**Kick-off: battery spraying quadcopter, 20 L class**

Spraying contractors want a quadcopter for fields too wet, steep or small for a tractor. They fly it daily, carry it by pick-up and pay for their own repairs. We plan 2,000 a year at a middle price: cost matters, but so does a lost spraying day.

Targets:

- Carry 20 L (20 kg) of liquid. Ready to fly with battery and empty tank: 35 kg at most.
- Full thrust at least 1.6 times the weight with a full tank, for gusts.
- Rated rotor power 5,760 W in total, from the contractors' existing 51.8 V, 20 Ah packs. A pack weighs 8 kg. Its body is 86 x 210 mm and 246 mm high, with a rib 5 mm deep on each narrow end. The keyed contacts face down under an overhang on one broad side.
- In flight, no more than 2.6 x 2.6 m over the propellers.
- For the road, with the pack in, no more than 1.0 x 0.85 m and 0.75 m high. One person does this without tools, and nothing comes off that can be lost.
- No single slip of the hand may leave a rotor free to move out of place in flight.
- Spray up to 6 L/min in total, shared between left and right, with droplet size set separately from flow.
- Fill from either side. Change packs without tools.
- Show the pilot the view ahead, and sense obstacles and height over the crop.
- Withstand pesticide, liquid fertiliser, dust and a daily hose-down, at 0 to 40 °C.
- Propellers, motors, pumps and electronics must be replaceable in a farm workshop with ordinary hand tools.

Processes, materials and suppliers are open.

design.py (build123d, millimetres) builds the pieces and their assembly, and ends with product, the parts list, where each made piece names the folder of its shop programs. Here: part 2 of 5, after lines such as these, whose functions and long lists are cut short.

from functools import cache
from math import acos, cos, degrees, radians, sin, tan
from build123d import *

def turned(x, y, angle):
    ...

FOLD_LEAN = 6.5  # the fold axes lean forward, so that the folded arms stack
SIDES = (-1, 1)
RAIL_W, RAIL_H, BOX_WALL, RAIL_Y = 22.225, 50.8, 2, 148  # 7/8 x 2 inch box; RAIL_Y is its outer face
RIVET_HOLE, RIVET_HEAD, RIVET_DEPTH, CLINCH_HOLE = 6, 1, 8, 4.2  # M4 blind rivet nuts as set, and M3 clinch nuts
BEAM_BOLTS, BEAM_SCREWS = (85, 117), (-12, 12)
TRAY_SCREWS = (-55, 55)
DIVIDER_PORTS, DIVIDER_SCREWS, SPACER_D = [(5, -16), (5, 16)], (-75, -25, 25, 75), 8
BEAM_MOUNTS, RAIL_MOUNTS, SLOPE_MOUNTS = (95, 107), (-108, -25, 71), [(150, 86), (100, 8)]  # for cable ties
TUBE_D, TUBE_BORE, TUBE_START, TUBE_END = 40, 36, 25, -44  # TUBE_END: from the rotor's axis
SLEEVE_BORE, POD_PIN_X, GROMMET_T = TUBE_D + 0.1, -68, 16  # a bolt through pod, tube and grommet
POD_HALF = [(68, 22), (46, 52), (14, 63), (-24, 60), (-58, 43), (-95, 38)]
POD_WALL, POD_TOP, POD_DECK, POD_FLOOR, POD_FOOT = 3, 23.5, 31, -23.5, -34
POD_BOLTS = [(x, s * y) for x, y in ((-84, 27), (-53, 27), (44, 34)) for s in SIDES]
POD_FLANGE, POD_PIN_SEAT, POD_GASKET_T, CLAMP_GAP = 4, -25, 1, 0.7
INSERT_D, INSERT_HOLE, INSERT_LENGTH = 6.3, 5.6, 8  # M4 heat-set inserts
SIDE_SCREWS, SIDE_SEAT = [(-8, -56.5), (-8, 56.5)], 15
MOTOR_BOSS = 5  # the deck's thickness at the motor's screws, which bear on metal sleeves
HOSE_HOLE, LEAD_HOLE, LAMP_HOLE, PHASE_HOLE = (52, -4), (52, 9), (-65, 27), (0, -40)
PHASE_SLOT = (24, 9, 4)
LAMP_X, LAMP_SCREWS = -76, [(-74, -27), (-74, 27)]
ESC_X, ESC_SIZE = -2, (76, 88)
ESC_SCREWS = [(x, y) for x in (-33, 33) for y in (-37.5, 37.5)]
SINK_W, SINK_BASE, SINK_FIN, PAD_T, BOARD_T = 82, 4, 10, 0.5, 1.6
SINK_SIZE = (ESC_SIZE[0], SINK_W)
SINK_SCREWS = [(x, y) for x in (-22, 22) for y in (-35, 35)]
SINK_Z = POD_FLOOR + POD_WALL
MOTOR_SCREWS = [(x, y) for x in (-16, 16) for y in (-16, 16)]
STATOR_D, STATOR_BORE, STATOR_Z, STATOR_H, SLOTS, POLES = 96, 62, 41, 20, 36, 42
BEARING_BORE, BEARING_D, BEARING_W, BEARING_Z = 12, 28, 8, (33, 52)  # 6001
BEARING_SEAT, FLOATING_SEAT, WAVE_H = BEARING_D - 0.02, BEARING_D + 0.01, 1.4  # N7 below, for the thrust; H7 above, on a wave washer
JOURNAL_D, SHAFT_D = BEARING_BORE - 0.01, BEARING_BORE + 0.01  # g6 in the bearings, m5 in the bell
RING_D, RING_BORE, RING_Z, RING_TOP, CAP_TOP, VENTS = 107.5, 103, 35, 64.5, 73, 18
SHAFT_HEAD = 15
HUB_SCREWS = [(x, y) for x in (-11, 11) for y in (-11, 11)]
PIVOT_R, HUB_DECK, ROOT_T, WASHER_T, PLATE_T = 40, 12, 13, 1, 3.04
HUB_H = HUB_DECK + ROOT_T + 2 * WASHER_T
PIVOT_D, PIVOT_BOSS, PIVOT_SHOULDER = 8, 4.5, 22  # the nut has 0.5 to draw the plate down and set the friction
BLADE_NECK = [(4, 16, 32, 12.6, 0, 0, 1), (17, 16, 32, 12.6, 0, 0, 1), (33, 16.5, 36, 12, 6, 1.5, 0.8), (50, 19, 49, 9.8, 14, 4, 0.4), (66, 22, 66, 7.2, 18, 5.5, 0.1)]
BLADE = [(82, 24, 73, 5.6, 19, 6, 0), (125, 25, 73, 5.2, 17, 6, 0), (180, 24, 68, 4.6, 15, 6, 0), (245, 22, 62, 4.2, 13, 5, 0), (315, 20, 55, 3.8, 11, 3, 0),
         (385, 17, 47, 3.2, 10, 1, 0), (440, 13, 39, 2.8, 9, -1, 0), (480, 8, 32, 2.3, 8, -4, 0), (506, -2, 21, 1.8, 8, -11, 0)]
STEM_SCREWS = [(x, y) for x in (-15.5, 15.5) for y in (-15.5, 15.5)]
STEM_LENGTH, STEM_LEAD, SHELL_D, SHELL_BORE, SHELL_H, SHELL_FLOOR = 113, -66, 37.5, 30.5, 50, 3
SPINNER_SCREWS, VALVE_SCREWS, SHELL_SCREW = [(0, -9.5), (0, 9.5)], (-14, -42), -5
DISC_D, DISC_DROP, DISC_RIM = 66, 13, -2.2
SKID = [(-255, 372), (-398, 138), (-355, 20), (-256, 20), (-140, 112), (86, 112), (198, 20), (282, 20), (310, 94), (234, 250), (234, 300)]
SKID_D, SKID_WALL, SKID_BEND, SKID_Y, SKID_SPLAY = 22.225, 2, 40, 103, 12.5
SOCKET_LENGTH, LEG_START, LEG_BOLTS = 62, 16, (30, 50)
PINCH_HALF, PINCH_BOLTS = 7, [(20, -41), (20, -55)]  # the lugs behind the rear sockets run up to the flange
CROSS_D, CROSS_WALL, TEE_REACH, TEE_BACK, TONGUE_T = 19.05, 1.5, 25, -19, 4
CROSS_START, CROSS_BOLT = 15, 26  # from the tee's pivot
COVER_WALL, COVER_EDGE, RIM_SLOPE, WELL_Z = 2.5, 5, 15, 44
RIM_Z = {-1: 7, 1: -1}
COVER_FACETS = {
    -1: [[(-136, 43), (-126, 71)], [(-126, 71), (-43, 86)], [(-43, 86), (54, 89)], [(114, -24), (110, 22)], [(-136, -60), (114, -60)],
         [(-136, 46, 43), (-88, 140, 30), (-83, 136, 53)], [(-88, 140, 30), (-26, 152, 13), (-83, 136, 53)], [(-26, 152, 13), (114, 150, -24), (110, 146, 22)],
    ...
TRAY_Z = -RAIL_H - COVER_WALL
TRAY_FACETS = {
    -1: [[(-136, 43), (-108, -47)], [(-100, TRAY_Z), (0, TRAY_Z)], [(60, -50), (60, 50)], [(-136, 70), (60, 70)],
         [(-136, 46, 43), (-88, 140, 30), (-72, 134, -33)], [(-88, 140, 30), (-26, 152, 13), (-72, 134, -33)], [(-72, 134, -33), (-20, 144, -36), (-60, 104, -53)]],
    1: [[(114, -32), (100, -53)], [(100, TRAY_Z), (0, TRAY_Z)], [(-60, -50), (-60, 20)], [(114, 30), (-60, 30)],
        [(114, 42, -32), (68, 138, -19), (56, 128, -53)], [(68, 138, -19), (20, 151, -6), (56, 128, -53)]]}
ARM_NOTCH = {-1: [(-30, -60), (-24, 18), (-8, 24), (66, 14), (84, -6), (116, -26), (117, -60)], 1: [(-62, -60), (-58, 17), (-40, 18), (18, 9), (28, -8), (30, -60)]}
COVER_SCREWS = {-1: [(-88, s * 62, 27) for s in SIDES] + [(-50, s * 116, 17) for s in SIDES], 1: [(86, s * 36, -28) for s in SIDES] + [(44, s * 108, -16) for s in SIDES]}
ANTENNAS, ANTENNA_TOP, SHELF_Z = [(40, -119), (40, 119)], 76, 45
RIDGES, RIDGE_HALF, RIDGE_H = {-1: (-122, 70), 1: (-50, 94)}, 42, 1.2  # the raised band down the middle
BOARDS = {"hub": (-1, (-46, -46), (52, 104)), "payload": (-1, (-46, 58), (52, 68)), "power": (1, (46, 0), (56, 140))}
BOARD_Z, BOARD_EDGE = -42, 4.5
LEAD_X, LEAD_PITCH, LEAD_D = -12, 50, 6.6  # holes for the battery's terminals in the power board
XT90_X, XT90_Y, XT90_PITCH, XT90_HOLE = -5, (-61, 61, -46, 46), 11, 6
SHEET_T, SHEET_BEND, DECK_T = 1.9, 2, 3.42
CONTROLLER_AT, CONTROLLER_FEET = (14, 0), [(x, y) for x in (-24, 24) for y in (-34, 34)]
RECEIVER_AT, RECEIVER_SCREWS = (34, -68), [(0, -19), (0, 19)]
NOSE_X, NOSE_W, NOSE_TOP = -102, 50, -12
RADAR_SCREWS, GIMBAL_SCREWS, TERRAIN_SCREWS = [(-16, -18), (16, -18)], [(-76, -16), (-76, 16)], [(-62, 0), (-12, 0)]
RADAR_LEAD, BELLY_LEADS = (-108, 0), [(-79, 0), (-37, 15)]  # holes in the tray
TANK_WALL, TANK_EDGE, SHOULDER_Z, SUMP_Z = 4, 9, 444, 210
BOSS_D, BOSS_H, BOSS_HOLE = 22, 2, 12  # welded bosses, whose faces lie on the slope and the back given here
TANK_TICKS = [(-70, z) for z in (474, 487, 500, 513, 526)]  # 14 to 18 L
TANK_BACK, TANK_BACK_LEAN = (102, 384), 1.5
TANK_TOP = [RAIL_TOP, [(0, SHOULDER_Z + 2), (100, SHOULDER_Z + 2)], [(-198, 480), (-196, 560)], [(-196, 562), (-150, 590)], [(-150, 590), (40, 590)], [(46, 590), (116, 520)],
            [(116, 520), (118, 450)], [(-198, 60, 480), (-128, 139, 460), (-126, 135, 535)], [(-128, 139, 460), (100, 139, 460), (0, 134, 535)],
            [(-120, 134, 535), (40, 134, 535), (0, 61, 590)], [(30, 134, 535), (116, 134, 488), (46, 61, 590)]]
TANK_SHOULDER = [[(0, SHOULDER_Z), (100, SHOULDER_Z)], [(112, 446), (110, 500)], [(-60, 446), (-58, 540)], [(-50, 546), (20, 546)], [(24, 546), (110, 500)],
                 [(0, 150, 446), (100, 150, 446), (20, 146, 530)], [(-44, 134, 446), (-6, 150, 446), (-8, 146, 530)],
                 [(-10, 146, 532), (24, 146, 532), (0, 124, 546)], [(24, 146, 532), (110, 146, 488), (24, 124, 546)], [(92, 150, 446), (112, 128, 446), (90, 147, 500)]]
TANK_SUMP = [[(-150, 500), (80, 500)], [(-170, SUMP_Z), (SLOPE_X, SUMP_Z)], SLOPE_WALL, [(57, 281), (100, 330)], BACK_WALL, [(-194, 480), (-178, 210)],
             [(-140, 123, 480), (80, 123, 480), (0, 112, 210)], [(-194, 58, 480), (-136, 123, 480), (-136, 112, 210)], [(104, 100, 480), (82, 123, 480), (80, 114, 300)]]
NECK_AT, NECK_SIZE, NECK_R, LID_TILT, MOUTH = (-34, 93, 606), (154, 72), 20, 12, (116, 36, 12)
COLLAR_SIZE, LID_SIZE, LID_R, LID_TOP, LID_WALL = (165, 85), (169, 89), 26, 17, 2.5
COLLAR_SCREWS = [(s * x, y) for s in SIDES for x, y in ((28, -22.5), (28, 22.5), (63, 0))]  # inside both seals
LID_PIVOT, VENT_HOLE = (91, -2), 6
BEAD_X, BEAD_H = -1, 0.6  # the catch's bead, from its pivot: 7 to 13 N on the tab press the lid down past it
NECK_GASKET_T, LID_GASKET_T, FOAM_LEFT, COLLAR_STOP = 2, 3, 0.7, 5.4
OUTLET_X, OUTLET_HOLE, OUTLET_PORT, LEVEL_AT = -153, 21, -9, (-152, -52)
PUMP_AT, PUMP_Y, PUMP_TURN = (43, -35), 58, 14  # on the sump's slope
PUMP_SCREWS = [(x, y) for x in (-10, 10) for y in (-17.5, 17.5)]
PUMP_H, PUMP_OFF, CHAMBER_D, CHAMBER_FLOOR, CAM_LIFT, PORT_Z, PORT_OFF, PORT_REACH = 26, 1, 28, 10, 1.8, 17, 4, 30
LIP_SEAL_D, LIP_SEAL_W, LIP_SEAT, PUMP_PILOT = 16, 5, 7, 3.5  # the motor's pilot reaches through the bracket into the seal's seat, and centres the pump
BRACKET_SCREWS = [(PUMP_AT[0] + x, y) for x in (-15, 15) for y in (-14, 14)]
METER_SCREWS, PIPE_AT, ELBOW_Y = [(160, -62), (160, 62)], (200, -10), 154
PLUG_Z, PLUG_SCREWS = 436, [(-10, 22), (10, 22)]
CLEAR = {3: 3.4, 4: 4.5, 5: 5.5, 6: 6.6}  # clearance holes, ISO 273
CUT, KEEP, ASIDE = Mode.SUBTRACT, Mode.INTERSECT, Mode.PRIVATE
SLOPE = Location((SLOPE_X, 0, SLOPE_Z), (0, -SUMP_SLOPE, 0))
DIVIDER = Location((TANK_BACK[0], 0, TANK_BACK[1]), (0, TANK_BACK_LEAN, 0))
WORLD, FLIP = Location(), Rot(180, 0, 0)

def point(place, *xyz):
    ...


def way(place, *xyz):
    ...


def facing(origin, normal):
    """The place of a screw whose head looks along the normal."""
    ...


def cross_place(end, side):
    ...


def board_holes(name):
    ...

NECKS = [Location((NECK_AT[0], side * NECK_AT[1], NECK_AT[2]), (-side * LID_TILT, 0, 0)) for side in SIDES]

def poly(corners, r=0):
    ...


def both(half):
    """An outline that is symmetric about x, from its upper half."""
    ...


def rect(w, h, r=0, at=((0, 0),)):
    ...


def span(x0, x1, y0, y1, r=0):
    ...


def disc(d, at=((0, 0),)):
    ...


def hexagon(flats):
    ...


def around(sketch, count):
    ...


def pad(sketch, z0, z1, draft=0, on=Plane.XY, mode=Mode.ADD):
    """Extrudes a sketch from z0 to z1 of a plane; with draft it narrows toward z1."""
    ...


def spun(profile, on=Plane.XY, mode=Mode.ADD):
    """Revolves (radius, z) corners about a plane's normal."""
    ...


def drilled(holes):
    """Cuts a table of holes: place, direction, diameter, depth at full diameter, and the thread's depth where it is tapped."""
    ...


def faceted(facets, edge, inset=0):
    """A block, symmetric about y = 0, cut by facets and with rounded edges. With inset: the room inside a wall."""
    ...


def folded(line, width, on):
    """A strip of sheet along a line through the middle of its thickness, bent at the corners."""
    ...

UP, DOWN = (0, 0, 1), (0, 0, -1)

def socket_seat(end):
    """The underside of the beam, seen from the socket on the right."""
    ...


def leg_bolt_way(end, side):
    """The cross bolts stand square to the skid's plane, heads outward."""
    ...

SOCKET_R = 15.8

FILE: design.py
@cache
def socket_casting(end):
    """A cup for the leg under a flange that the beam's bolts hold. It draws along the leg."""
    seat = socket_seat(end)
    cup, slant = seat.to_local_coords(Vector()), 1 / seat.z_dir.Z
    inner, outer = BEAM_BOLTS
    flange = poly([(end * 9, inner - 9), (-end * 9, inner - 9), (cup.X - end * 6, cup.Y - 12), (cup.X - end * 6, outer + 8), (end * 9, outer + 8)], 4)
    with BuildPart() as socket:
        pad(disc(2 * SOCKET_R), 14, -SOCKET_LENGTH, 1)
        if end < 0:  # a gusset in front
            add(pad(span(-26, -10, -2.6, 2.6), 0, -SOCKET_LENGTH, 1, mode=ASIDE) & pad(poly([(0, 0), (-30, 0), (-13, 6 - SOCKET_LENGTH), (0, 6 - SOCKET_LENGTH)]), -4, 4, on=Plane.XZ, mode=ASIDE))
        else:  # two lugs, with a slit between them
            pad(span(11, 25.5, -PINCH_HALF, PINCH_HALF, 1), 14, -SOCKET_LENGTH, 0.6)
            pad(span(9, 27, -2.2, 2.2), -SOCKET_LENGTH, -3, 0.6, mode=CUT)
        split(bisect_by=seat, keep=Keep.BOTTOM)
        extrude(seat * flange, (4.5 if end < 0 else 6.5) * slant, DOWN, taper=2)
        for y in BEAM_BOLTS:
            extrude(seat * rect(11 + 11 * abs(seat.z_dir.X), 12, 5, [(end * -4 * abs(seat.z_dir.X), y)]), 9 * slant, DOWN, taper=2)
        pad(disc(21.4), -SOCKET_LENGTH, 14, 1, mode=CUT)
    return socket.part


def socket_holes(end):
    seat, across = socket_seat(end), leg_bolt_way(end, 1)
    return ([((0, 0, -SOCKET_LENGTH), UP, 22.5, SOCKET_LENGTH - LEG_START)]
            + [(seat.from_local_coords((0, y, 0)), -seat.z_dir, 5, 13, 11) for y in BEAM_BOLTS]
            + [(Vector(0, 0, -z) + across * 16, -across, CLEAR[4], 32) for z in LEG_BOLTS]
            + [((x, PINCH_HALF, z), (0, -1, 0), CLEAR[4], 2 * PINCH_HALF + 1) for x, z in PINCH_BOLTS if end > 0])


def leg_socket(end, side):
    with BuildPart() as socket:
        add(socket_casting(end))
        drilled(socket_holes(end))
        if side < 0:
            mirror(about=Plane.XZ, mode=Mode.REPLACE)
    return socket.part


def make_front_left_socket():
    return leg_socket(-1, -1)


def make_front_right_socket():
    return leg_socket(-1, 1)


def make_rear_left_socket():
    return leg_socket(1, -1)


def make_rear_right_socket():
    return leg_socket(1, 1)


def cross_half(end):
    return cross_place(end, 1).position.Y - CROSS_START


def cross_holes(end):
    return [((0, side * (cross_half(end) + CROSS_START - CROSS_BOLT), 10), DOWN, CLEAR[4], 21) for side in SIDES]


def cross_tube(end):
    with BuildPart() as tube:
        pad(disc(CROSS_D), -cross_half(end), cross_half(end), on=Plane.XZ)
        pad(disc(CROSS_D - 2 * CROSS_WALL), -cross_half(end), cross_half(end), on=Plane.XZ, mode=CUT)
        drilled(cross_holes(end))
    return tube.part


def make_front_cross_tube():
    return cross_tube(-1)


def make_rear_cross_tube():
    return cross_tube(1)


CROSS_END_HOLES = [((x, 0, 14), DOWN, CLEAR[4], 28) for x in (0, CROSS_BOLT)]


@cache
def cross_end_moulding():
    with BuildPart() as cap:
        pad(disc(25.6), 37, CROSS_START - 3, 0.6, Plane.YZ)
        pad(disc(CROSS_D + 0.55), 37, CROSS_START, 0.6, Plane.YZ, CUT)
        add(pad(rect(22, TONGUE_T + 0.1), CROSS_START - 3, -9, 0.5, Plane.YZ, ASIDE) & pad(poly(both([(-7, 6), (20, 11)]), 5), -5, 5, mode=ASIDE))
    return cap.part


def make_cross_tube_end():
    with BuildPart() as cap:
        add(cross_end_moulding())
        drilled(CROSS_END_HOLES)
    return cap.part


TEE_T = 5.5


def make_tee_half():
    with BuildPart() as tee:
        pad(disc(SKID_D + 7), -25, 25, on=Plane.XZ)
        pad(rect(40, 44), 0.3, 20, 1.5, mode=KEEP)
        pad(poly(both([(6, 21), (14, 21), (TEE_REACH + 8, 6)]), 3), TONGUE_T / 2, TEE_T, 2)
        pad(span(TEE_BACK - 6, -7, -8, 8, 3), TONGUE_T / 2, TEE_T, 1.5)
        pad(rect(SKID_D + 7.2, 43), 0.3, TONGUE_T / 2)
        pad(disc(SKID_D), -25, 25, on=Plane.XZ, mode=CUT)
        pad(disc(CLEAR[4], [(TEE_REACH, 0), (TEE_BACK, 0)]), 0, 10, mode=CUT)
    return tee.part


FOOT_BOLTS, FOOT_T = [(0, -15.3), (0, 16)], 5


def make_foot_half():
    sole = SKID[2][1]
    with BuildPart() as foot:
        pad(poly([(-14, -sole), (14, -sole), (12, 6), (5, 22), (-5, 22), (-12, 6)], 2), 0, 16)
        pad(poly([(-sole, 0), (-sole, 13), (-6, 15.5), (6, 15), (14, 9), (22, FOOT_T), (22, 0)]), -15, 15, on=Plane.YZ, mode=KEEP)
        pad(disc(SKID_D), -15, 15, on=Plane.YZ, mode=CUT)
        pad(disc(CLEAR[3], FOOT_BOLTS), 0, 16, mode=CUT)
        pad(rect(10, 12, 3, [(0, -18), (0, 18.6)]), FOOT_T, 16, mode=CUT)
    return foot.part


# ================================================================ Pods

def pod_plan(inset=0):
    with BuildSketch() as plan:
        add(poly(both(POD_HALF), 9))
        if inset:
            offset(amount=-inset)
    return plan.sketch


def pod_saddles():
    """Ribs across the tube, at the clamp bolts and at the bolt that pins it."""
    return rect(3.2, 2 * POD_BOLTS[1][1], at=[(x, 0) for x, _ in POD_BOLTS[1:4:2]]) + rect(3.2, TUBE_D + 2, at=[(POD_PIN_X, 0)])


def motor_base_skin(inset=0):
    with BuildPart() as skin:
        pad(pod_plan(inset), 0, POD_TOP - inset, 2)
        spun([(0, POD_TOP - inset), (57 - inset / 2, POD_TOP - inset), (51 - inset / 2, POD_DECK - inset), (0, POD_DECK - inset)])
        nose = both(POD_HALF[3::-1])
        for a, b in zip(nose, nose[1:]):
            outward = Vector(UP).cross(Vector(b) - Vector(a)).normalized()
            split(bisect_by=Plane((*a, 10), z_dir=outward + Vector(0, 0, 0.5)).offset(-inset), keep=Keep.BOTTOM)
    return skin.part


def side_notches(grown=0):
    return rect(6.6 + 2 * grown, 20 + 2 * grown, 3.2 + grown, [(x, y + side * 6.7) for (x, y), side in zip(SIDE_SCREWS, SIDES)])


def make_motor_base():
    """The upper half of the pod: it carries the motor on a pilot, and is one jaw of the tube clamp."""
    roof, pin = POD_TOP - POD_WALL, [(POD_PIN_X, 0)]
    with BuildPart() as base:
        add(motor_base_skin())
        add(motor_base_skin(POD_WALL) - pad(side_notches(2.5), POD_DECK, SIDE_SEAT - POD_WALL, 0.6, mode=ASIDE), mode=CUT)
        for sketch in (pod_saddles(), disc(13, POD_BOLTS), disc(7.6, SIDE_SCREWS)):
            pad(sketch, POD_DECK - 1, 0, 0.6)
        pad(disc(14, pin), POD_TOP - 1, 15, 0.6)
        pad(rect(2.8, 100, at=[(POD_BOLTS[2][0], 0)]), POD_DECK - 1, 11, 0.6)
        pad(rect(96, 2.6, at=[(-4, -24), (-4, 24)]), POD_DECK - 1, 11, 0.6)
        pad(rect(2.6, 48, at=[(-24, 0), (24, 0)]), POD_DECK - 1, 18, 0.6)
        pad(disc(14.6, MOTOR_SCREWS), POD_DECK - 1, POD_DECK - MOTOR_BOSS, 1)
        pad(disc(24), POD_DECK - 1, POD_DECK - 6.5, 3)
        add(motor_base_skin(), mode=KEEP)
        pad(disc(BEARING_SEAT - 0.1), POD_DECK, POD_DECK + 1.6)
        pad(disc(19), POD_DECK + 1.6, POD_DECK - 4, 3, mode=CUT)
        pad(disc(13, pin), POD_TOP, POD_TOP + 3, 2)
        pad(Pos(POD_PIN_X, 0) * hexagon(7.95), POD_TOP, POD_TOP + 3, mode=CUT)  # grips an M5 nut
        pad(disc(INSERT_HOLE + 0.1, POD_BOLTS), 0, roof, 0.6, mode=CUT)
        pad(disc(TUBE_D), -100, TUBE_END, on=Plane.YZ, mode=CUT)
        pad(side_notches(), POD_DECK, SIDE_SEAT, 0.6, mode=CUT)
        pad(disc(CLEAR[3] + 0.2, SIDE_SCREWS), 0, SIDE_SEAT, 0.6, mode=CUT)
        for hole in (disc(5.1, pin), disc(8.2, MOTOR_SCREWS)):
            pad(hole, 15, POD_DECK, mode=CUT)
        for hole in (rect(*PHASE_SLOT, [PHASE_HOLE]), disc(7, [LAMP_HOLE]), disc(CLEAR[3], LAMP_SCREWS)):
            pad(hole, roof, POD_DECK, mode=CUT)
    return base.part


POD_FEET = [(42, 63, 21), (-79, -58, 17)]  # from, to, half width


def pod_cover_skin(inset=0):
    with BuildPart() as skin:
        pad(pod_plan(inset), 0, POD_FLOOR + inset, 4)
        chamfer(skin.edges().group_by(Axis.Z)[0], 7 - 0.95 * inset)
        for x0, x1, half in POD_FEET:
            pad(span(x0 - 3 + inset, x1 + 3 - inset, inset - half - 3, half + 3 - inset, 8 - inset), -14, POD_FOOT + inset, 8)
    return skin.part


def make_pod_cover():
    """The lower jaw of the clamp. The heat sink is bedded in silicone inside a curb, and its fins stand in a window between two guard feet."""
    sink, pin = [(ESC_X, 0)], [(POD_PIN_X, 0)]
    with BuildPart() as cover:
        add(pod_cover_skin())
        add(pod_cover_skin(POD_WALL), mode=CUT)
        for sketch in (pod_saddles(), disc(14.6, POD_BOLTS), disc(7.6, SIDE_SCREWS)):
            pad(sketch, POD_FLOOR + 1, 0, 0.6)
        pad(disc(15, pin), POD_FOOT + 1, -15, 0.6)
        pad(rect(3.4, 36, at=pin), POD_FOOT + 1, POD_FLOOR + 2, 0.6)
        pad(rect(SINK_SIZE[0] + 4.6, SINK_W + 4.6, 1, sink), SINK_Z - 1, SINK_Z + 3, 1)
        add(pod_cover_skin(), mode=KEEP)
        pad(rect(SINK_SIZE[0] + 0.6, SINK_W + 0.6, 0, sink), SINK_Z + 3, SINK_Z, 1, mode=CUT)
        pad(disc(TUBE_D), -100, TUBE_END, on=Plane.YZ, mode=CUT)
        pad(disc(10, POD_BOLTS), POD_FOOT, -POD_FLANGE, 0.6, mode=CUT)
        pad(disc(CLEAR[4], POD_BOLTS), -POD_FLANGE, 0, mode=CUT)
        pad(disc(9.5, pin), POD_FOOT, POD_PIN_SEAT, 1, mode=CUT)
        pad(disc(5.1, pin), POD_PIN_SEAT, 0, mode=CUT)
        pad(disc(2.5, SIDE_SCREWS), 0, -14, 0.7, mode=CUT)
        pad(rect(SINK_SIZE[0] + 0.4, 60, 0, sink), POD_FLOOR, SINK_Z, mode=CUT)
        pad(disc(CLEAR[3], [(ESC_X + x, y) for x, y in SINK_SCREWS]), POD_FLOOR, SINK_Z, mode=CUT)
        pad(disc(4, [(ESC_X + x, y) for x, y in ESC_SCREWS]), SINK_Z, SINK_Z - 0.8, 2, mode=CUT)  # room for the tips of the controller's screws
        for d, at in ((10, HOSE_HOLE), (7, LEAD_HOLE)):
            pad(disc(d, [at]), POD_FOOT, POD_FOOT + POD_WALL, mode=CUT)
        pad(rect(300, 300) - disc(15, POD_BOLTS[4:]), -CLAMP_GAP, 1, mode=CUT)  # the outboard bosses stand on the base and set the gasket's squeeze
    return cover.part


def make_pod_gasket():  # between the rims, from one side of the tube round to the other
    with BuildSketch() as rim_seal:
        add(pod_plan(0.3))
        add(pod_plan(POD_WALL + 1), mode=CUT)
        add(disc(7.4, SIDE_SCREWS))
        add(disc(3, SIDE_SCREWS), mode=CUT)
        add(span(-100, TUBE_END, -TUBE_D / 2, TUBE_D / 2), mode=CUT)
    with BuildPart() as gasket:
        pad(rim_seal.sketch, 0, POD_GASKET_T)
    return gasket.part


LAMP_H = 31


def lamp_box_skin(inset=0):
    """A plinth, two ribs over the top, and a recess between them in each side."""
    with BuildPart() as skin:
        pad(rect(37 - 2 * inset, 72 - 2 * inset, 8 - inset), 0, LAMP_H - inset, 2)
        chamfer(skin.edges().group_by(Axis.Z)[-1], 5 - 0.6 * inset)
        pad(rect(15 + 2 * inset, 10 + 2 * inset, 1, [(0, -38.5), (0, 38.5)]), LAMP_H, 14 - inset, 2, mode=CUT)
        if not inset:
            pad(rect(2.4, 52, at=[(-9, 0), (9, 0)]), LAMP_H, LAMP_H + 1.5, 5)
            pad(rect(37, 73.6, 8), 0, 7, 2)
    return skin.part


def make_lamp_box():
    screws = [(x - LAMP_X, y) for x, y in LAMP_SCREWS]
    with BuildPart() as box:
        add(lamp_box_skin())
        add(lamp_box_skin(2), mode=CUT)
        pad(disc(6.6, screws), LAMP_H - 1, 0, 0.6)
        pad(rect(2, 13, at=[(-7, -23), (-7, 23)]), LAMP_H - 1, 0, 0.6)  # ribs behind the lamp
        pad(disc(2.5, screws), 0, 14, 0.7, mode=CUT)
        pad(span(-22, -12, -22.6, 22.6), 0, 24, 1, mode=CUT)
    return box.part


def sink_section():
    """Thin fins, and broad ones that take the atomiser's screws."""
    fins = sorted([(s * y, w) for s in SIDES for y, w in ((2.7, 1.8), (8, 1.8), (STEM_SCREWS[-1][1], 6), (22.5, 1.8), (28, 1.8))])
    teeth = [p for y, w in fins for p in ((y - w / 2 - 0.2, 0), (y - w / 2, -SINK_FIN), (y + w / 2, -SINK_FIN), (y + w / 2 + 0.2, 0))]
    return [(-SINK_W / 2, 0), *teeth, (SINK_W / 2, 0), (SINK_W / 2, SINK_BASE), (-SINK_W / 2, SINK_BASE)]


SINK_HOLES = ([((x, y, SINK_BASE), DOWN, 3, 7, 5.5) for x, y in ESC_SCREWS + SINK_SCREWS]
              + [((x, y, -SINK_FIN), UP, 3, 9.5, 8) for x, y in STEM_SCREWS])


def make_heat_sink():
    with BuildPart() as sink:
        pad(poly(sink_section()), -ESC_SIZE[0] / 2, ESC_SIZE[0] / 2, on=Plane.YZ)
        drilled(SINK_HOLES)
    return sink.part


def bare_board(size, holes):
    with BuildPart() as board:
        pad(rect(*size), 0, BOARD_T)
        pad(disc(3.2, holes), 0, BOARD_T, mode=CUT)
    return board.part


def make_speed_controller():
    return bare_board(ESC_SIZE, ESC_SCREWS)


def make_thermal_pad():
    with BuildPart() as sheet:
        pad(rect(*SINK_SIZE), 0, PAD_T)
        pad(disc(3.2, ESC_SCREWS), 0, PAD_T, mode=CUT)
    return sheet.part


# ================================================================ Motors and propellers

CARRIER_TOP, WAVE_Z = BEARING_Z[1] + BEARING_W, BEARING_Z[1] - WAVE_H
CARRIER_SEAT = STATOR_BORE / 2 - 0.025  # leaves a bond line
CARRIER_HOLES = [((x, y, POD_DECK), UP, 4, 13, 11) for x, y in MOTOR_SCREWS]


@cache
def carrier_casting():  # a bearing tube inside a drum
    with BuildPart() as carrier:
        spun([(13.5, POD_DECK), (34, POD_DECK), (33.5, STATOR_Z), (31.7, STATOR_Z), (31.4, CARRIER_TOP), (28.6, CARRIER_TOP), (28, 34.5), (18, 34.5),
              (17.4, CARRIER_TOP), (13.5, CARRIER_TOP), (13.2, WAVE_Z + 0.4), (11.8, WAVE_Z + 0.4), (11.5, STATOR_Z - 0.4), (13.2, STATOR_Z - 0.4)])
        pad(Rot(0, 0, 45) * around(span(16, 30, -4, 4), 4), 34, 39, 2)
    return carrier.part


def make_stator_carrier():
    r, upper, low = BEARING_SEAT / 2, FLOATING_SEAT / 2, BEARING_Z[0] + BEARING_W  # seats for 6001 bearings
    with BuildPart() as carrier:
        add(carrier_casting())
        spun([(0, POD_DECK), (r + 0.5, POD_DECK), (r, POD_DECK + 0.5), (r, low), (0, low)], mode=CUT)
        spun([(0, WAVE_Z), (upper, WAVE_Z), (upper, CARRIER_TOP - 0.5), (upper + 0.5, CARRIER_TOP), (0, CARRIER_TOP)], mode=CUT)
        spun([(CARRIER_SEAT, STATOR_Z), (35, STATOR_Z), (35, CARRIER_TOP), (CARRIER_SEAT - 0.5, CARRIER_TOP), (CARRIER_SEAT, CARRIER_TOP - 0.5)], mode=CUT)
        drilled(CARRIER_HOLES)
    return carrier.part


CAP_LIP, CAP_SPIGOT, CAP_BORE = 61.5, RING_BORE / 2 + 0.03, SHAFT_D - 0.04
CAP_HOLES = [((x, y, CAP_TOP), DOWN, 4, 13, 11) for x, y in HUB_SCREWS]


@cache
def cap_casting():
    """The top of the bell. Vanes under it throw the cooling air out through the vents in its rim."""
    with BuildPart() as cap:
        spun([(5.6, CARRIER_TOP), (8, CARRIER_TOP), (8.2, 62), (11, 62), (11.4, 69.5), (44, 69.5), (49, 67.6), (49.3, CAP_LIP), (51.9, CAP_LIP), (52, RING_TOP),
              (RING_D / 2, RING_TOP), (RING_D / 2 - 0.2, 69.5), (46, 72.3), (24, 72.3), (23, CAP_TOP), (5.3, CAP_TOP)])
        pad(disc(9.6, HUB_SCREWS), 70, 64, 2)
        pad(around(span(21, 46, -1.1, 1.1), VENTS // 2), 70, 66.5, 3)
        pad(Rot(0, 0, 180 / VENTS) * around(span(47, 56, -5.5, 5.5), VENTS), 61, 67.4, 3, mode=CUT)
    return cap.part


def make_bell_cap():
    with BuildPart() as cap:
        add(cap_casting())
        pad(disc(CAP_BORE), CARRIER_TOP, CAP_TOP, mode=CUT)
        spun([(CAP_SPIGOT - 0.4, CAP_LIP), (55, CAP_LIP), (55, RING_TOP), (CAP_SPIGOT, RING_TOP), (CAP_SPIGOT, CAP_LIP + 0.4)], mode=CUT)
        drilled(CAP_HOLES)
    return cap.part


def make_rotor_ring():
    with BuildPart() as ring:
        spun([(RING_BORE / 2, RING_Z), (RING_D / 2, RING_Z), (RING_D / 2, RING_TOP), (RING_BORE / 2 + 0.4, RING_TOP), (RING_BORE / 2, RING_TOP - 0.4)])
    return ring.part


SHAFT_END, SHAFT_TOP = BEARING_Z[0] + 0.5, CAP_TOP + 3
SHAFT_HOLE = [((0, 0, SHAFT_END), UP, 6, 16, 13)]
SPACER_BORE, SPACER_OUTSIDE, SPACER_H = 12.1, 15.5, BEARING_Z[1] - BEARING_Z[0] - BEARING_W


def make_bearing_spacer():  # between the inner rings, so that the shaft's screw doesn't load the balls
    with BuildPart() as spacer:
        pad(disc(SPACER_OUTSIDE), 0, SPACER_H)
        pad(disc(SPACER_BORE), 0, SPACER_H, mode=CUT)
    return spacer.part


def make_motor_shaft():  # its head carries the thrust and centres the hub
    r, seat = JOURNAL_D / 2, SHAFT_D / 2
    with BuildPart() as shaft:
        spun([(0, SHAFT_END), (r - 0.5, SHAFT_END), (r, SHAFT_END + 0.5), (r, CARRIER_TOP), (seat, CARRIER_TOP + 1), (seat, CAP_TOP),
              (SHAFT_HEAD / 2 - 0.02, CAP_TOP), (SHAFT_HEAD / 2 - 0.02, SHAFT_TOP), (0, SHAFT_TOP)])
        drilled(SHAFT_HOLE)
    return shaft.part


HUB_PIVOTS = [(-PIVOT_R, 0), (PIVOT_R, 0)]
HUB_HOLES = [((x, y, HUB_H), DOWN, CLEAR[4], HUB_H + 1) for x, y in HUB_SCREWS]
HUB_BORES = [((0, 0, 0), UP, SHAFT_HEAD, HUB_DECK + 1)] + [((x, y, HUB_DECK), DOWN, PIVOT_D, PIVOT_BOSS + 2) for x, y in HUB_PIVOTS]
HUB_HALF = [(-53, 12), (-16, 17), (16, 17), (53, 12)]


@cache
def hub_casting():
    with BuildPart() as hub:
        pad(poly(both(HUB_HALF), 12), 0, HUB_DECK, 1.5)
        for s in SIDES:
            pad(poly(both([(s * 18, 13.4), (s * 50, 9.2)]), 8), 0, HUB_DECK - 3.5, 3, mode=CUT)
            pad(rect(3, 22, at=[(s * 12, 0)]), HUB_DECK, HUB_H, 1.5)
        pad(around(rect(5, 10, 2, [(12.2, 0)]), 4), 0, HUB_DECK - 3.5, 3, mode=CUT)
        pad(disc(15, HUB_PIVOTS), HUB_DECK - 3, HUB_DECK - PIVOT_BOSS, 3)
        pad(disc(9.6, HUB_SCREWS), HUB_DECK, HUB_H, 1.5)
        pad(disc(SHAFT_HEAD - 0.8), 0, HUB_DECK, 2, mode=CUT)
        pad(disc(4.2, HUB_SCREWS + HUB_PIVOTS), 0, HUB_DECK, 2, mode=CUT)
    return hub.part


def make_propeller_hub():
    with BuildPart() as hub:
        add(hub_casting())
        drilled(HUB_HOLES + HUB_BORES)
    return hub.part


PLATE_HALF = [(-52, 10), (-17, 18), (17, 18), (52, 10)]
PLATE_HOLES = [(12, (0, 0)), *((CLEAR[4], p) for p in HUB_SCREWS), *((PIVOT_D + 0.05, p) for p in HUB_PIVOTS)]


def make_hub_plate():
    with BuildPart() as plate:
        pad(poly(both(PLATE_HALF), 9), 0, PLATE_T)
        for d, at in PLATE_HOLES:
            pad(disc(d, [at]), 0, PLATE_T, mode=CUT)
    return plate.part


def aerofoil(x, nose, chord, thick, pitch, height, full):
    """A cambered section with a blunt trailing edge, which fills out to an oval at the root; the leading edge looks toward +y."""
    def spot(u, face):
        wing = 5 * (0.2969 * u ** 0.5 - 0.126 * u - 0.3516 * u ** 2 + 0.2843 * u ** 3 - 0.1036 * u ** 4) * (thick - 0.3)
        oval = (thick - 0.45) / 2 * (1 - abs(2 * u - 1) ** 3) ** 0.5
        half = (1 - full) * wing + full * oval + 0.45 * u
        return x, nose - u * chord, height - u * chord * tan(radians(pitch)) + face * half + (1 - full) * thick * u * (1 - u)
    steps = (1, 0.97, 0.9, 0.78, 0.6, 0.4, 0.22, 0.1, 0.03)
    with BuildLine() as section:
        curve = Spline(*(spot(u, 1) for u in steps), spot(0, 0), *(spot(u, -1) for u in steps[::-1]))
        Line(curve @ 1, curve @ 0)
    return Face(section.wire())


BLADE_HEEL = 16.5
BLADE_SKIN, BLADE_FLUTES = 4.2, [(-10, -10.2, -22), (-13.5, -3.4, -9.5), (-13.5, 3.4, 2.5), (-10, 10.2, 14)]  # core the neck from below: start, place there and at the end


@cache
def make_ccw_blade():
    with BuildSketch() as boss:
        Circle(BLADE_HEEL + 0.5)
        split(bisect_by=Plane.YZ.offset(-BLADE_HEEL))
    with BuildSketch() as flutes:
        for start, y, fanned in BLADE_FLUTES:
            add(poly([(x, across + s * half) for s in SIDES for x, across, half in ((start, y, 1.2), (22, y, 1.2), (76, fanned, 3.8))[::s]], 0.9))
        Circle(6.5, mode=CUT)
    with BuildPart() as blade:
        neck = loft([aerofoil(*row) for row in BLADE_NECK + BLADE[:1]])
        for s in SIDES:
            pad(boss.sketch, 0, s * ROOT_T / 2, 1)
        cores = pad(flutes.sketch, -12, 8, 0.8, mode=ASIDE)
        add(cores & (Pos(0, 0, -BLADE_SKIN) * neck), mode=CUT)
        add(cores & pad(span(-20, 18, -20, 20), -12, ROOT_T / 2 - BLADE_SKIN + 0.2, mode=ASIDE), mode=CUT)
        pad(disc(PIVOT_D + 0.2), -ROOT_T / 2, ROOT_T / 2, mode=CUT)
        loft([aerofoil(*row) for row in BLADE])
    return blade.part


def make_cw_blade():
    with BuildPart() as blade:
        mirror(make_ccw_blade(), Plane.XZ)
    return blade.part


# ================================================================ Atomisers

STEM_FLANGE = 39
STEM_OUTSIDE = [(11.5, 0), (11.5, -4), (10, -9), (10, -20), (13, -21), (13, -43), (10.5, -46), (10.5, -98), (SHELL_D / 2, -110),
                (SHELL_D / 2, -STEM_LENGTH + 0.1), (SHELL_BORE / 2 - 0.1, -STEM_LENGTH), (SHELL_BORE / 2 - 0.1, -STEM_LENGTH - 9)]
STEM_WAIST = -56
STEM_INSIDE = [(12.4, -STEM_LENGTH - 9), (12.2, -108), (7.9, -99), (7.4, STEM_WAIST), (8, 0)]
STEM_HOLES = [((0, s * SHELL_BORE / 2, SHELL_SCREW - STEM_LENGTH), (0, -s, 0), 3.1, 5) for s in SIDES]  # for the tips of the shell's screws


@cache
def stem_moulding():
    with BuildPart() as stem:
        for s in SIDES:
            pad(rect(STEM_FLANGE, 8.3), 0, s * STEM_FLANGE / 2, 0.6, Plane.YZ)
        split(bisect_by=Plane.XY, keep=Keep.BOTTOM)
        pad(disc(20), -5, 0, mode=CUT)
        spun(STEM_OUTSIDE + STEM_INSIDE)
        pad(disc(CLEAR[3], STEM_SCREWS), -5, 0, mode=CUT)
        pad(rect(7, 18, 3, [(0, STEM_LEAD)]), 12, 0, 1, Plane.YZ, CUT)
    return stem.part


def make_atomiser_stem():
    with BuildPart() as stem:
        add(stem_moulding())
        drilled(STEM_HOLES)
    return stem.part


SHELL_HOLES = ([((x, y, -SHELL_H), UP, CLEAR[3], 4) for x, y in SPINNER_SCREWS]
               + [((0, s * SHELL_D / 2, SHELL_SCREW), (0, -s, 0), 3, 6, 5) for s in SIDES]
               + [((SHELL_D / 2, 0, z), (-1, 0, 0), 3, 6, 5) for z in VALVE_SCREWS])


def make_atomiser_shell():
    with BuildPart() as shell:
        spun([(4, -SHELL_H), (SHELL_D / 2, -SHELL_H), (SHELL_D / 2, 0), (SHELL_BORE / 2 + 0.5, 0), (SHELL_BORE / 2, -0.5),
              (SHELL_BORE / 2, SHELL_FLOOR - SHELL_H), (4, SHELL_FLOOR - SHELL_H)])
        drilled(SHELL_HOLES)
    return shell.part


def d_shaft(d, flat):
    with BuildSketch() as section:
        Circle(d / 2)
        add(span(flat, d, -d, d), mode=CUT)
    return section.sketch


def make_atomiser_disc():
    """A cup under the spout, and a ribbed cone round it."""
    r = DISC_D / 2
    with BuildPart() as spinner:
        spun([(0, 2), (5, 2), (5.2, 0), (9, 0), (15, 3.4), (18, 3.4), (r - 0.1, DISC_RIM + 1.8), (r, DISC_RIM), (r - 1.2, DISC_RIM), (17.6, 1.2), (15.6, 1.2), (9.6, DISC_RIM), (0, DISC_RIM)])
        add(pad(around(span(18, r - 1, -0.9, 0.9), 24), DISC_RIM, 6, 2, mode=ASIDE) & spun([(17, 2.8), (r, DISC_RIM + 1), (r, DISC_RIM + 3.4), (17, 5.2)], mode=ASIDE))
        pad(d_shaft(5.1, 2.05), -3, 3, mode=CUT)
    return spinner.part


# ================================================================ Covers, trays and what they hold

def rim(end):
    """The plane on which a cover meets its tray."""
    return Plane(Location((0, 0, RIM_Z[end]), (0, RIM_SLOPE, 0)))


def cover_bay(end, grown=0):
    """The room that a cover leaves for the tank in front, and for the battery behind."""
    half = [(54, 60), (118, 141), (200, 141)] if end < 0 else [(-31, 116), (-200, 116)]
    with BuildSketch() as plan:
        add(poly(both(half), 6))
        if grown:
            offset(amount=grown)
    return plan.sketch


@cache
def cover_skin(end, inset=0):
    with BuildPart() as skin:
        body, (x0, x1) = faceted(COVER_FACETS[end], COVER_EDGE, inset), RIDGES[end]
        add(body)
        add(Pos(0, 0, RIDGE_H) * body & pad(span(x0 + inset, x1 - inset, inset - RIDGE_HALF, RIDGE_HALF - inset), 10, 100, 1, mode=ASIDE))
        for x, y in ANTENNAS if end < 0 else ():  # each stands on a shelf in a scoop
            foot = 28 + 0.4 * inset
            spun([(0, SHELF_Z - inset), (foot, SHELF_Z - inset), (foot + 40, SHELF_Z + 50 - inset), (0, SHELF_Z + 50 - inset)], Plane((x, 1.05 * y, 0)), CUT)
            spun([(0, 20), (22 - inset, 20), (13.5 - inset, ANTENNA_TOP - inset - 2), (11.5 - inset, ANTENNA_TOP - inset), (0, ANTENNA_TOP - inset)], Plane((x, y, 0)))
        if end > 0:  # a well for the battery's socket, which drains forward past a curb
            pad(span(-70, 7 + inset, -41 - inset, 41 + inset, 4 + inset), 70, WELL_Z - inset, 1, mode=CUT)
            pad(span(-70, -2 - inset, inset - 36, 36 - inset, 5 - inset), WELL_Z - inset, WELL_Z + 2 - inset, 2)
        pad(cover_bay(end, inset), 100, -80, 1, mode=CUT)
        if end < 0:  # a sunk field on top
            pad(span(32 - inset, 46 + inset, -14 - inset, 14 + inset, 2), 92, 88.5 - inset, 5, mode=CUT)
        if not inset:  # a flat for the gate
            tip, level = gate_land(end)
            pad(span(tip, tip - end * 1.5, -8, 8), level - 1, level + 2.2, 1)
    return skin.part


def gate_land(end):
    """Where the rim reaches the nose or the tail."""
    x = COVER_FACETS[end][0][0][0]
    return x, RIM_Z[end] - x * tan(radians(RIM_SLOPE))


def cover(end):
    with BuildPart() as shell:
        add(cover_skin(end))
        add(cover_skin(end, COVER_WALL), mode=CUT)
        split(bisect_by=rim(end), keep=Keep.TOP)
        for x, y, z in COVER_SCREWS[end]:
            add(pad(disc(6.9, [(x, y)]), z + 50, z, 0.6, mode=ASIDE) & cover_skin(end, COVER_WALL / 2))
            pad(disc(2.5, [(x, y)]), z, z + 14, 0.7, mode=CUT)
        for side in SIDES:
            pad(poly(ARM_NOTCH[end]), side * 122, side * 160, on=Plane.XZ, mode=CUT)
        if end > 0:
            pad(span(-60, -3.5, -34, 34, 3.5), -20, 70, 0.6, mode=CUT)  # the battery's socket stands here
    return shell.part

def make_front_cover():
    return cover(-1)


def make_rear_cover():
    return cover(1)


@cache
def tray_skin(end, inset=0):
    with BuildPart() as skin:
        add(faceted(TRAY_FACETS[end], COVER_EDGE, inset))
        if end < 0:  # the recess for the radar
            pad(span(-170, NOSE_X + 12 + inset, -40 - inset, 40 + inset), -60, NOSE_TOP + 3 + inset, 10, mode=CUT)
        for x, y, z in COVER_SCREWS[end]:
            pad(disc(9.6 + 1.6 * inset, [(x, y)]), -60, z - COVER_WALL + inset, 0.6, mode=CUT)
    return skin.part


def tray(end):
    posts = [(middle[0] + x, middle[1] + y) for name, (e, middle, _) in BOARDS.items() if e == end for x, y in board_holes(name)]
    with BuildPart() as shell:
        add(tray_skin(end))
        add(tray_skin(end, COVER_WALL), mode=CUT)
        split(bisect_by=rim(end), keep=Keep.BOTTOM)
        pad(poly(both([(-end * 100, 200), (end * 24, 200), (end * 24, 122), (end * 16, 114), (end * 16, 72), (-end * 11, 68)])), 60, -60, 0.6, mode=CUT)
        for x, y, z in COVER_SCREWS[end]:
            pad(disc(3.2, [(x, y)]), z - COVER_WALL, z, mode=CUT)
        pad(disc(6.4, posts), -RAIL_H - 1, BOARD_Z, 1)
        pad(disc(2.4, posts), BOARD_Z, -RAIL_H, mode=CUT)
        pad(disc(CLEAR[4], [(0, y) for y in TRAY_SCREWS + (BEAM_SCREWS if end < 0 else ())]), TRAY_Z, -RAIL_H, mode=CUT)
        if end < 0:
            pad(disc(12, [RADAR_LEAD, *BELLY_LEADS]), 0, -60, mode=CUT)
            pad(disc(7, GIMBAL_SCREWS + TERRAIN_SCREWS), TRAY_Z, -RAIL_H, mode=CUT)
    return shell.part


def make_front_tray():
    return tray(-1)


def make_rear_tray():
    return tray(1)


def make_hub_board():
    return bare_board(BOARDS["hub"][2], board_holes("hub"))


def make_payload_board():
    return bare_board(BOARDS["payload"][2], board_holes("payload"))


def make_power_board():
    with BuildPart() as board:
        add(bare_board(BOARDS["power"][2], board_holes("power")))
        pad(disc(LEAD_D, [(LEAD_X, s * LEAD_PITCH / 2) for s in SIDES]), 0, BOARD_T, mode=CUT)
        pad(disc(XT90_HOLE, [(XT90_X + s * XT90_PITCH / 2, y) for s in SIDES for y in XT90_Y]), 0, BOARD_T, mode=CUT)
    return board.part


DECK_OUTLINE = both([(-18, 64), (12, 64), (20, 92), (32, 98), (32, 125), (49, 125)])
DECK_HOLES = [(CLEAR[4], (0, y)) for y in TRAY_SCREWS] + [(CLEAR[4], p) for p in ANTENNAS] + [(30, CONTROLLER_AT)]
DECK_THREADS = [((at[0] + x, at[1] + y, DECK_T), DOWN, 3, 6, 5) for at, feet in ((CONTROLLER_AT, CONTROLLER_FEET), (RECEIVER_AT, RECEIVER_SCREWS)) for x, y in feet]


def make_avionics_deck():
    with BuildPart() as deck:
        pad(poly(DECK_OUTLINE, 3), 0, DECK_T)
        for d, at in DECK_HOLES:
            pad(disc(d, [at]), 0, DECK_T, mode=CUT)
        drilled(DECK_THREADS)
    return deck.part


NOSE_LINE = [(10, TRAY_Z - SHEET_T / 2), (NOSE_X - SHEET_T / 2, TRAY_Z - SHEET_T / 2), (NOSE_X - SHEET_T / 2, NOSE_TOP)]
NOSE_NUTS = [Pos(x, y, TRAY_Z) for x, y in GIMBAL_SCREWS + TERRAIN_SCREWS] + [facing((NOSE_X, y, z), (1, 0, 0)) for y, z in RADAR_SCREWS]
NOSE_HOLES = [(point(nut, 0, 0, -SHEET_T), way(nut, *UP), CLINCH_HOLE, SHEET_T + 1) for nut in NOSE_NUTS]


def make_nose_bracket():
    with BuildPart() as bracket:
        folded(NOSE_LINE, NOSE_W, Plane.XZ)
        pad(disc(CLEAR[4], [(0, y) for y in BEAM_SCREWS]), TRAY_Z - SHEET_T, TRAY_Z, mode=CUT)
        pad(disc(13, BELLY_LEADS), TRAY_Z - SHEET_T, TRAY_Z, mode=CUT)
        drilled(NOSE_HOLES)
    return bracket.part


PLUG_W, PLUG_FOOT, PLUG_LEG = 34, 21, 34


def plug_line():
    heel = SHEET_T / 2 / tan(radians(45 - FOLD_LEAN / 2))
    x, z = turned(0, PLUG_LEG, -FOLD_LEAN)
    return [(PLUG_FOOT, SHEET_T / 2), (heel, SHEET_T / 2), (heel + x, SHEET_T / 2 + z)]


def make_socket_bracket():  # stands the battery's socket upright on the leaning beam
    with BuildPart() as bracket:
        folded(plug_line(), PLUG_W, Plane.XZ)
        pad(disc(CLEAR[4], [(10, y) for y in BEAM_SCREWS]), 0, SHEET_T, mode=CUT)
        pad(disc(CLEAR[4], PLUG_SCREWS), -1, 3, on=Plane(Rot(0, FOLD_LEAN, 0) * Plane.YZ.location), mode=CUT)
    return bracket.part


# ================================================================ Tank and pumps

def tank_neck(side, inset):
    x, y, z = NECK_AT
    with BuildPart() as neck:
        pad(rect(NECK_SIZE[0] + 3 - 2 * inset, NECK_SIZE[1] + 3 - 2 * inset, NECK_R - inset, [(x, side * y)]), z - 100, z + 20, 1)
        split(bisect_by=Plane(NECKS[side > 0]).offset(-inset), keep=Keep.BOTTOM)
        fillet(neck.faces().sort_by(Axis.Z)[-1].edges(), 6.5 - inset)
    return neck.part


@cache
def tank_skin(inset=0):
    with BuildPart() as skin:
        add(faceted(TANK_TOP, TANK_EDGE, inset))
        for side in SIDES:
            add(tank_neck(side, inset))
            if inset:
                fillet(skin.edges(Select.NEW), inset)
        for facets in (TANK_SHOULDER, TANK_SUMP):
            add(faceted(facets, TANK_EDGE, inset))
        if inset:
            chamfer(skin.edges(Select.NEW), 1.85)
            thinning = [(-10, -3), (-4.6, -3), (-3.4, 2.2), (-1.4, 4.1), (-10, 4.1)]  # over the mould's ridge under the shoulder
            pad(Pos(TANK_BACK[0], SHOULDER_Z) * poly(thinning), -94, 94, on=Plane.XZ)
        else:
            flanks = [Pos(0, side * 0.5) * faceted(TANK_TOP, TANK_EDGE) & pad(rect(14, 1.6, at=TANK_TICKS), 0, -side * 150, on=Plane.XZ, mode=ASIDE) for side in SIDES]
            add([tick for flank in flanks for tick in flank.solids()])
    return skin.part


TANK_INSERTS = ([SLOPE * Pos(x, y, 0) * FLIP for x, y in BRACKET_SCREWS + METER_SCREWS + SLOPE_MOUNTS] + [DIVIDER * facing((0, y, 0), (1, 0, 0)) for y in DIVIDER_SCREWS])
TANK_HOLES = ([(point(p, 0, 0, -BOSS_H), way(p, *DOWN), BOSS_HOLE, TANK_WALL + 2) for p in TANK_INSERTS]
              + [((OUTLET_X, 0, SUMP_Z), UP, OUTLET_HOLE, TANK_WALL + 2), ((*LEVEL_AT, SUMP_Z), UP, 16, TANK_WALL + 2)]
              + [(point(neck, x, y), way(neck, *DOWN), 2.1, TANK_WALL + 2) for neck in NECKS for x, y in COLLAR_SCREWS])


def make_tank():
    with BuildPart() as tank:
        add(tank_skin())
        add(tank_skin(TANK_WALL), mode=CUT)
        for neck in NECKS:
            pad(rect(*MOUTH), -TANK_WALL - 2, 1, on=Plane(neck), mode=CUT)
        drilled(TANK_HOLES)
    return tank.part


NECK_GASKET, LID_GASKET = (148, 68, 17), [(164, 84, 23.5), (142, 62, 13)]


def make_neck_gasket():
    with BuildPart() as gasket:
        pad(rect(*NECK_GASKET), 0, NECK_GASKET_T)
        pad(rect(*MOUTH), 0, NECK_GASKET_T, mode=CUT)
        pad(disc(COLLAR_STOP, COLLAR_SCREWS), 0, NECK_GASKET_T, mode=CUT)
    return gasket.part


def make_lid_gasket():
    with BuildPart() as gasket:
        pad(rect(*LID_GASKET[0]), 0, LID_GASKET_T)
        pad(rect(*LID_GASKET[1]), 0, LID_GASKET_T, mode=CUT)
    return gasket.part


def lid_pin_hole(end, d):
    return ((end * LID_PIVOT[0], 13.5, LID_PIVOT[1]), (0, -1, 0), d, 27)


COLLAR_HOLES = [lid_pin_hole(end, 3) for end in SIDES]


@cache
def collar_moulding():
    w, h = COLLAR_SIZE
    with BuildPart() as collar:
        pad(rect(w, h, LID_R - 2), -8, LID_WALL, 1)
        pad(rect(16, 3.5, 1, [(end * (w / 2 + 6), y) for end in SIDES for y in (-11.5, 11.5)]), -8, LID_WALL, 1)
        pad(rect(w - 2 * LID_WALL, h - 2 * LID_WALL, LID_R - 4.5), -8, 0, 1, mode=CUT)
        pad(rect(153, 73, 18.5), LID_WALL, LID_TOP - LID_WALL - FOAM_LEFT * LID_GASKET_T, 1)
        pad(rect(148, 68, 16), LID_TOP, LID_WALL, 1, mode=CUT)
        pad(rect(*MOUTH), 0, LID_WALL, mode=CUT)
        pad(disc(COLLAR_STOP, COLLAR_SCREWS), 0, -FOAM_LEFT * NECK_GASKET_T)  # stops that set the squeeze of the gasket
        pad(disc(3.2, COLLAR_SCREWS), -NECK_GASKET_T, LID_WALL, mode=CUT)
    return collar.part


def make_lid_collar():
    with BuildPart() as collar:
        add(collar_moulding())
        drilled(COLLAR_HOLES)
    return collar.part


LID_RIM = 4
LID_HOLES = [lid_pin_hole(-1, 3.2)]


def bead(x, y, play=0):
    """The section of the catch's bead and of its groove in the lid's tongue, with flanks at 60 degrees."""
    tip, flank = 0.35 + play, tan(radians(30))
    return poly([(x + s * (tip + flank * rise), y - BEAD_H - play + rise) for s, rise in ((-1, 0), (1, 0), (1, 1.5), (-1, 1.5))])


@cache
def lid_moulding():
    w, h = LID_SIZE
    grooves, x = [(0, -15), (0, 15)], LID_PIVOT[0]
    with BuildPart() as lid:
        pad(rect(w, h, LID_R), LID_RIM, LID_TOP, 2)
        fillet(lid.edges().group_by(Axis.Z)[-1], 2)
        pad(span(-x - 4, -w / 2 + 2, -9.4, 9.4), LID_RIM, LID_RIM + 3, 1)
        pad(rect(8, 3.5, 1, [(-x, -7.6), (-x, 7.6)]), LID_RIM, -6, 1)
        pad(poly([(w / 2 - 2, LID_RIM), (x + 3, LID_RIM), (x + 3, LID_RIM + 2), (x + 0.5, LID_RIM + 3), (w / 2 - 2, LID_RIM + 3)]), -9, 9, on=Plane.XZ)
        pad(bead(x + BEAD_X, LID_RIM + 3, 0.1), -9, 9, on=Plane.XZ, mode=CUT)
        pad(rect(w - 2 * LID_WALL, h - 2 * LID_WALL, LID_R - LID_WALL), LID_RIM, LID_TOP - LID_WALL, 2, mode=CUT)
        pad(rect(125, 20, 5, grooves), LID_TOP - 1, LID_TOP - 9.5, 8)
        pad(rect(120, 15, 3, grooves), LID_TOP, LID_TOP - 7, 8, mode=CUT)
        pad(disc(VENT_HOLE), LID_TOP - LID_WALL, LID_TOP, mode=CUT)
    return lid.part


def make_tank_lid():
    with BuildPart() as lid:
        add(lid_moulding())
        drilled(LID_HOLES)
    return lid.part


def make_lid_catch():
    """Its ramped nose gathers the lid's tongue from 5 mm up, and the gasket presses the tongue's groove up onto its bead."""
    hook = LID_RIM + 3 - LID_PIVOT[1]
    with BuildSketch() as profile:
        Circle(4.2)
        add(poly([(0, -2), (6.5, -2), (6.5, hook + 0.5), (13, hook + 5), (11.5, hook + 7), (5, hook + 2.8), (-2, hook + 2.8), (-4.2, hook + 5.2), (-5.8, hook + 4.2),
                  (-2.6, hook), (3.4, hook), (3.4, 3.5), (0, 2)]))
        add(bead(BEAD_X, hook))
    with BuildPart() as catch:
        for s in SIDES:
            pad(profile.sketch, 0, s * 9.4, 1)
            pad(disc(3.5), s * 9.4, 0, 1, mode=CUT)
    return catch.part


HOSE_TAIL = [(0, 0), (3.9, 0), (4.7, -3), (4.7, -3.4), (4.1, -3.4), (4.1, -16), (0, -16)]  # barbed, for a hose of 8 mm bore


def hose_tail(tip):
    spun(HOSE_TAIL, tip)
    pad(*tail_core(tip), CUT)


def tail_core(tip):
    return disc(5.8), 0, -19, 1, tip


OUTLET_H, OUTLET_REACH = 20.5, 24
OUTLET_TAILS = [Plane((0, 0, OUTLET_PORT), z_dir=out).offset(OUTLET_REACH) for out in ((1, 0, 0), (0, 1, 0))]
OUTLET_HOLES = [((0, 0, -OUTLET_H), UP, 20, OUTLET_H + 3, 8.3)]


@cache
def outlet_moulding():
    """Hot-plate welded under the sump. Two tails feed the pumps, and the strainer comes out with the drain plug."""
    with BuildPart() as outlet:
        for z in (0, -OUTLET_H):
            pad(disc(28), OUTLET_PORT, z, 1)
        for tip in OUTLET_TAILS:
            hose_tail(tip)
        pad(disc(OUTLET_HOLE - 0.2), 0, 2)
        for z in (2, -OUTLET_H):
            pad(disc(18.2), z, OUTLET_PORT, 1, mode=CUT)
    return outlet.part


def make_sump_outlet():
    with BuildPart() as outlet:
        add(outlet_moulding())
        drilled(OUTLET_HOLES)
    return outlet.part


BRACKET_W = 52
BRACKET_LINE = [(s * (PUMP_Y + SHEET_T / 2), z) for s, z in ((-1, PUMP_AT[1] - 25), (-1, -SHEET_T / 2), (1, -SHEET_T / 2), (1, PUMP_AT[1] - 25))]
BRACKET_LEG_HOLES = [(LIP_SEAL_D + 0.5, (0, 0))] + [(CLEAR[3], turned(x, y, -PUMP_TURN)) for x, y in PUMP_SCREWS]


def make_pump_bracket():
    with BuildPart() as bracket:
        folded(BRACKET_LINE, BRACKET_W, Plane.YZ.offset(PUMP_AT[0]))
        pad(disc(CLEAR[4], BRACKET_SCREWS), -SHEET_T, 0, mode=CUT)
        for d, (x, z) in BRACKET_LEG_HOLES:
            pad(disc(d, [(PUMP_AT[0] + x, PUMP_AT[1] + z)]), -70, 70, on=Plane.XZ, mode=CUT)
    return bracket.part


PUMP_MIDDLE = [(0, -PUMP_OFF)]
PUMP_TAILS = [Plane((s * PORT_REACH, PORT_OFF, PORT_Z), z_dir=(s, 0, 0)) for s in SIDES]


def make_pump_body():
    """A cam between the ports bends the vanes from outlet to inlet: 2.3 mL a turn, 7.5 L/min at 3,800 rpm."""
    r, cam = CHAMBER_D / 2, CHAMBER_D / 2 - CAM_LIFT
    x, y = turned(cam, 0, degrees(acos(cam / r)))
    with BuildSketch() as chamber:
        with BuildLine():
            ThreePointArc((-r, 0), (0, -r), (r, 0))
            Line((r, 0), (x, y))
            ThreePointArc((x, y), (0, cam), (-x, y))
            Line((-x, y), (-r, 0))
        make_face()
        fillet(chamber.vertices().group_by(Axis.Y)[0], 5)
    with BuildPart() as body:
        for z in (0, PUMP_H):
            pad(disc(CHAMBER_D + 7, PUMP_MIDDLE), PORT_Z, z, 0.6)
            pad(disc(8.4, PUMP_SCREWS), PORT_Z, z, 0.6)
            pad(disc(5.4, [(0.84 * x, 0.84 * y) for x, y in PUMP_SCREWS]), PORT_Z, z, 0.6)
        for tip in PUMP_TAILS:
            hose_tail(tip)
        pad(chamber.sketch, PUMP_H, CHAMBER_FLOOR, 0.55, mode=CUT)
        spun([(10.5, 0), (14.2, 0), (14, 7), (10.7, 7)], mode=CUT)
        pad(disc(LIP_SEAL_D), 0, LIP_SEAT, mode=CUT)  # seat of a 6 x 16 x 5 lip seal, and of the motor's pilot behind it
        pad(disc(7), LIP_SEAT, CHAMBER_FLOOR, mode=CUT)
        for z in (0, PUMP_H):
            pad(disc(3.7, PUMP_SCREWS), z, PORT_Z, 0.5, mode=CUT)
    return body.part


PUMP_COVER_T = 3.5
